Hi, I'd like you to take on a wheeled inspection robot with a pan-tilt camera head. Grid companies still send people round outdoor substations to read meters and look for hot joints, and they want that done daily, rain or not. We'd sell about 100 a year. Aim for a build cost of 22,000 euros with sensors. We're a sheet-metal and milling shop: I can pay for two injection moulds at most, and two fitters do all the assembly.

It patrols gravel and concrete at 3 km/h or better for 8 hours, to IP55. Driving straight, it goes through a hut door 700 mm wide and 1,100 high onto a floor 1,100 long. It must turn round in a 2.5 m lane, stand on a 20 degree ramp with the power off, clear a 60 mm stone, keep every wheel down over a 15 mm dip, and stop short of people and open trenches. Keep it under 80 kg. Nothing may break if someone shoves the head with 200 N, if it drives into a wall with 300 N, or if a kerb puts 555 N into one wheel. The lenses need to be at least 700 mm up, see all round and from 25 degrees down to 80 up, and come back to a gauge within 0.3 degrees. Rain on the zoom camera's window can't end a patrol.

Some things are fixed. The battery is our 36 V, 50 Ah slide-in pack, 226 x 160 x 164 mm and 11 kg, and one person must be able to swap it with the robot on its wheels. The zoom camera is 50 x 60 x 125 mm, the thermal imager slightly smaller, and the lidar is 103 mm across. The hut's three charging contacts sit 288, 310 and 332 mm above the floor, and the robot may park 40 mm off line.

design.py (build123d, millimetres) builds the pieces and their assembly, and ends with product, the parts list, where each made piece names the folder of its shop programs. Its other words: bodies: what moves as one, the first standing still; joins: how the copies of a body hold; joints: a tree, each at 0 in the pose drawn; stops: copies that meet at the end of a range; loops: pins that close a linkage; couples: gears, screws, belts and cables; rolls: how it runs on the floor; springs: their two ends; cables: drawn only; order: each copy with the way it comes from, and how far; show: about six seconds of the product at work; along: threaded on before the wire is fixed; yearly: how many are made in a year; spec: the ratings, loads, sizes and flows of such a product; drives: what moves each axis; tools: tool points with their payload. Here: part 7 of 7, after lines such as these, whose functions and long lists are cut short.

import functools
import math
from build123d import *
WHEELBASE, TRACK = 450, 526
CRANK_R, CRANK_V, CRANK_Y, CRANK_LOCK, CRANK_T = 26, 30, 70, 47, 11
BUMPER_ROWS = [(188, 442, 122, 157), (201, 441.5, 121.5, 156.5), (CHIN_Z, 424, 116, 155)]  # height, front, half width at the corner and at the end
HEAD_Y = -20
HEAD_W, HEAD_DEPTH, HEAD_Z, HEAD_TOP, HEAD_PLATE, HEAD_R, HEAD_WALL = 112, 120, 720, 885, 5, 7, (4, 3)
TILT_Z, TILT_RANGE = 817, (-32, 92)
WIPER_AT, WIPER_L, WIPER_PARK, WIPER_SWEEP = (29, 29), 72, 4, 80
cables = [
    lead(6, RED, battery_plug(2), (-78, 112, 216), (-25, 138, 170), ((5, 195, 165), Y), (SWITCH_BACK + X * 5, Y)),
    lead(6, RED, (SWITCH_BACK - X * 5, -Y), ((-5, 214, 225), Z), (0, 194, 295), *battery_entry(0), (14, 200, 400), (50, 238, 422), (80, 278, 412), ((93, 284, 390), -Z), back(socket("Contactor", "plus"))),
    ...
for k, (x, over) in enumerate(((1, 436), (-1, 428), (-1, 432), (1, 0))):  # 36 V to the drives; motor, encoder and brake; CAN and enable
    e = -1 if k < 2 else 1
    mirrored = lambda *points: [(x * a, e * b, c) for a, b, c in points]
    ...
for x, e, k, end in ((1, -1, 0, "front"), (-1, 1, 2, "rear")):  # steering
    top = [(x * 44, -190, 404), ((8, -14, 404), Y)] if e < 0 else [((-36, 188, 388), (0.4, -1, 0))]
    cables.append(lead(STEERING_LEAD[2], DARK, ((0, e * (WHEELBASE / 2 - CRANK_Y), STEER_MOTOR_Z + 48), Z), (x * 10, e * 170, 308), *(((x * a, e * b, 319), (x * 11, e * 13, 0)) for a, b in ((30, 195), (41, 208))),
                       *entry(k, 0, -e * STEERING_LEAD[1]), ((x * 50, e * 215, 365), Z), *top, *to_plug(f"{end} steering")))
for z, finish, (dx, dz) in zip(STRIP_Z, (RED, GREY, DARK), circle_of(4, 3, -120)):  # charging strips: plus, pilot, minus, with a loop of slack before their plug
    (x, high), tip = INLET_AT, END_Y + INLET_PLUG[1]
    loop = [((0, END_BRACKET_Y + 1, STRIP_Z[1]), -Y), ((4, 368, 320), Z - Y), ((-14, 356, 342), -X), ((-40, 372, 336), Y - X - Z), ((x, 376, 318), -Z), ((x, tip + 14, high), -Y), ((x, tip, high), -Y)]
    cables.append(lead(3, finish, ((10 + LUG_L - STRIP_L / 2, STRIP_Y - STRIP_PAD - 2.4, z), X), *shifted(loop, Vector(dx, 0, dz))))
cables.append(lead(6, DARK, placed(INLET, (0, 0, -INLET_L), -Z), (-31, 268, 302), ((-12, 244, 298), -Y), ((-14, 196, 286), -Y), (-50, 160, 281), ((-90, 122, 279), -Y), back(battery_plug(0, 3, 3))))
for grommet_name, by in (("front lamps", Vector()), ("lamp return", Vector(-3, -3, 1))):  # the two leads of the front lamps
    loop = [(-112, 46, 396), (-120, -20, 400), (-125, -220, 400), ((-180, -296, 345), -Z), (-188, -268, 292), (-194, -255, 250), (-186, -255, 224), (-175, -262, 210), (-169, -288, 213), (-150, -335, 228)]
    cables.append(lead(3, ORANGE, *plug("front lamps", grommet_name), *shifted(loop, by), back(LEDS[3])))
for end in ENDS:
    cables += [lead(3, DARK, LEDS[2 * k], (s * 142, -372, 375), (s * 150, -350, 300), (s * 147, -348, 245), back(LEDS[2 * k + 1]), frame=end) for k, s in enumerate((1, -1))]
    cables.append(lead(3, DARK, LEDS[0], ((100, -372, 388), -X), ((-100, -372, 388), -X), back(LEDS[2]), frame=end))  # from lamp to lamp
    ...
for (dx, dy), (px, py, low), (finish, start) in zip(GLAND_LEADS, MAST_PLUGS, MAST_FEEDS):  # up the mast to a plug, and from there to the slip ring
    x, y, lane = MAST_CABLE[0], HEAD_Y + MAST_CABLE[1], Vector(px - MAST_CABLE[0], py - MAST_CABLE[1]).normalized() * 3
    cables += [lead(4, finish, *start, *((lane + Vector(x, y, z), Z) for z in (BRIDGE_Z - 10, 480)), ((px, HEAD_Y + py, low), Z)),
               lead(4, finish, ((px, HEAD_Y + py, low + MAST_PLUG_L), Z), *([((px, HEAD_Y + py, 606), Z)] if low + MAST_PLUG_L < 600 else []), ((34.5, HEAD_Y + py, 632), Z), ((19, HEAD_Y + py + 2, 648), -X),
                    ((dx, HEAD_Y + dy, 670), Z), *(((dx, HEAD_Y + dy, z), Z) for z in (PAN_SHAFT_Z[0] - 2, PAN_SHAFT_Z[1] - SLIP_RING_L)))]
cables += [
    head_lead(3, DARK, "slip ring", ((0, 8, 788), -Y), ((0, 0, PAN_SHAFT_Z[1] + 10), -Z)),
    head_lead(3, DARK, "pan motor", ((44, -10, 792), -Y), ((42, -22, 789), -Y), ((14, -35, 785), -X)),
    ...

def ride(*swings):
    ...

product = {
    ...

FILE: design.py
    # Rails:
    #   36 V, 57 A peak: battery (60 A fuse) > socket (75 A) > main switch (100 A) > contactor unit, which feeds the converter before its contact and the drives behind it.
    #   24 V, 10.3 A while both axles steer, 11.1 A peak: converter (15 A) > control board (12 A fuse) > computer (3 A), head electronics (1.5 A), small loads (1.5 A), brake release (1.5 A), and the stop relays.
    #   24 V switched, 7.1 A, 7.9 A peak: relays K1 and K2 (8 A) > soft start > each steering motor (5 A, 0.5 mm2), head motors (1.5 A), enable and contactor coil (1 A).
    #   5 V 0.5 A: a regulator on each board, for its controller, CAN transceiver and the head's encoders.
    #   Charge, 42 V 10 A: tail strips (plus, pilot, minus) > brass sleeves > ring terminals > M12 plug and inlet (16 A) > the battery's switched charge port.
    # Loads:
    #   Wheel motors, 20 A peak in the phases: one servo drive each; a black cable for the phases, a grey one for encoder and brake, CAN, an enable for each direction and brake release from the control board.
    #   Steering motors, with their drivers and encoders: switched 24 V and CAN from the control board. Each draws 3.1 A, and its driver limits that to 3.5 A.
    #   Stop button, two channels, and both safety edges: they drop the force-guided relays, which cuts all nine drives; the brakes close.
    #   The relays stay out until a reset, which the controller gives only on command and only if it has seen both of them drop.
    #   Each edge has its own two cores and an 8k2 end resistor, which both channels watch: pressed, cut, or shorted to any other core, it stops the robot.
    #   To back off, the controller can bridge a pressed edge for 4 s; the enable toward that edge stays off, so the drives can only turn away from it.
    #   Brake release button: while it is held it feeds the four brakes (1 A) past the stop chain, and the robot can be pushed.
    #   Lidar and intercom: power and data from the computer. Antennas: coaxial leads from the radio. Inertial unit, battery monitor: CAN.
    #   Pit sensors, obstacle sensors and safety edge: a lead each to the sensor hub of their end, and one from there with 24 V, CAN and the edge's two cores.
    #   Head: a black lead with 24 V, switched 24 V and CAN, and a blue one for each camera from its own port of the switch, up the mast and through the slip ring.
    #   The head board drives both steppers (1 A) and the wiper from the switched rail, closes their loops on the encoders, and feeds spot lamp and cameras through the tilt shaft.
    "cables": cables,
    "show": [
        {"move": {"roll": 350, "front steering": CRANK_LOCK, "rear steering": -CRANK_LOCK, "tilt": 25, **ride(10, 0, 0, 0)}, "seconds": 1.2},
        {"move": {"roll": 600, "front steering": -CRANK_LOCK, "rear steering": CRANK_LOCK, "pan": 60, "tilt": 62, **ride(0, 0, 0, 10)}, "seconds": 1.4},
        {"move": {"roll": 650, "front steering": 0, "rear steering": 0, "wiper": WIPER_SWEEP, **ride(0, 0, 0, 0)}, "seconds": 0.6},
        {"move": {"wiper": 0, "pan": 25, "tilt": 45}, "light": True, "seconds": 0.6},
        {"move": {"pan": -50, "tilt": 10}, "seconds": 1.3},
        {"move": {"pan": 0, "tilt": -10}, "seconds": 0.9},
    ],
    "spec": {"grams": 70000, "size": [612, 914, HEAD_TOP], "volts": 36, "watts": 900, "ip": 55, "run_hours": 8, "loads": [
        {"on": "Head tube-1", "newtons": 200, "way": [0, 1, 0], "at": [0, HEAD_Y - HEAD_DEPTH / 2, TILT_Z]},  # a hand's push
        {"on": "Bumper-1", "newtons": 300, "way": [0, 1, 0], "at": [0, -BUMPER_ROWS[1][1], BUMPER_ROWS[1][0]]},  # driving into a wall
        {"on": "Tyre-1", "newtons": 555, "way": [0, 0, 1], "at": [TRACK / 2, -WHEELBASE / 2, 0]},
        {"joint": "front right wheel", "newton_metres": 40}, {"joint": "tilt", "newton_metres": 8}]},
}
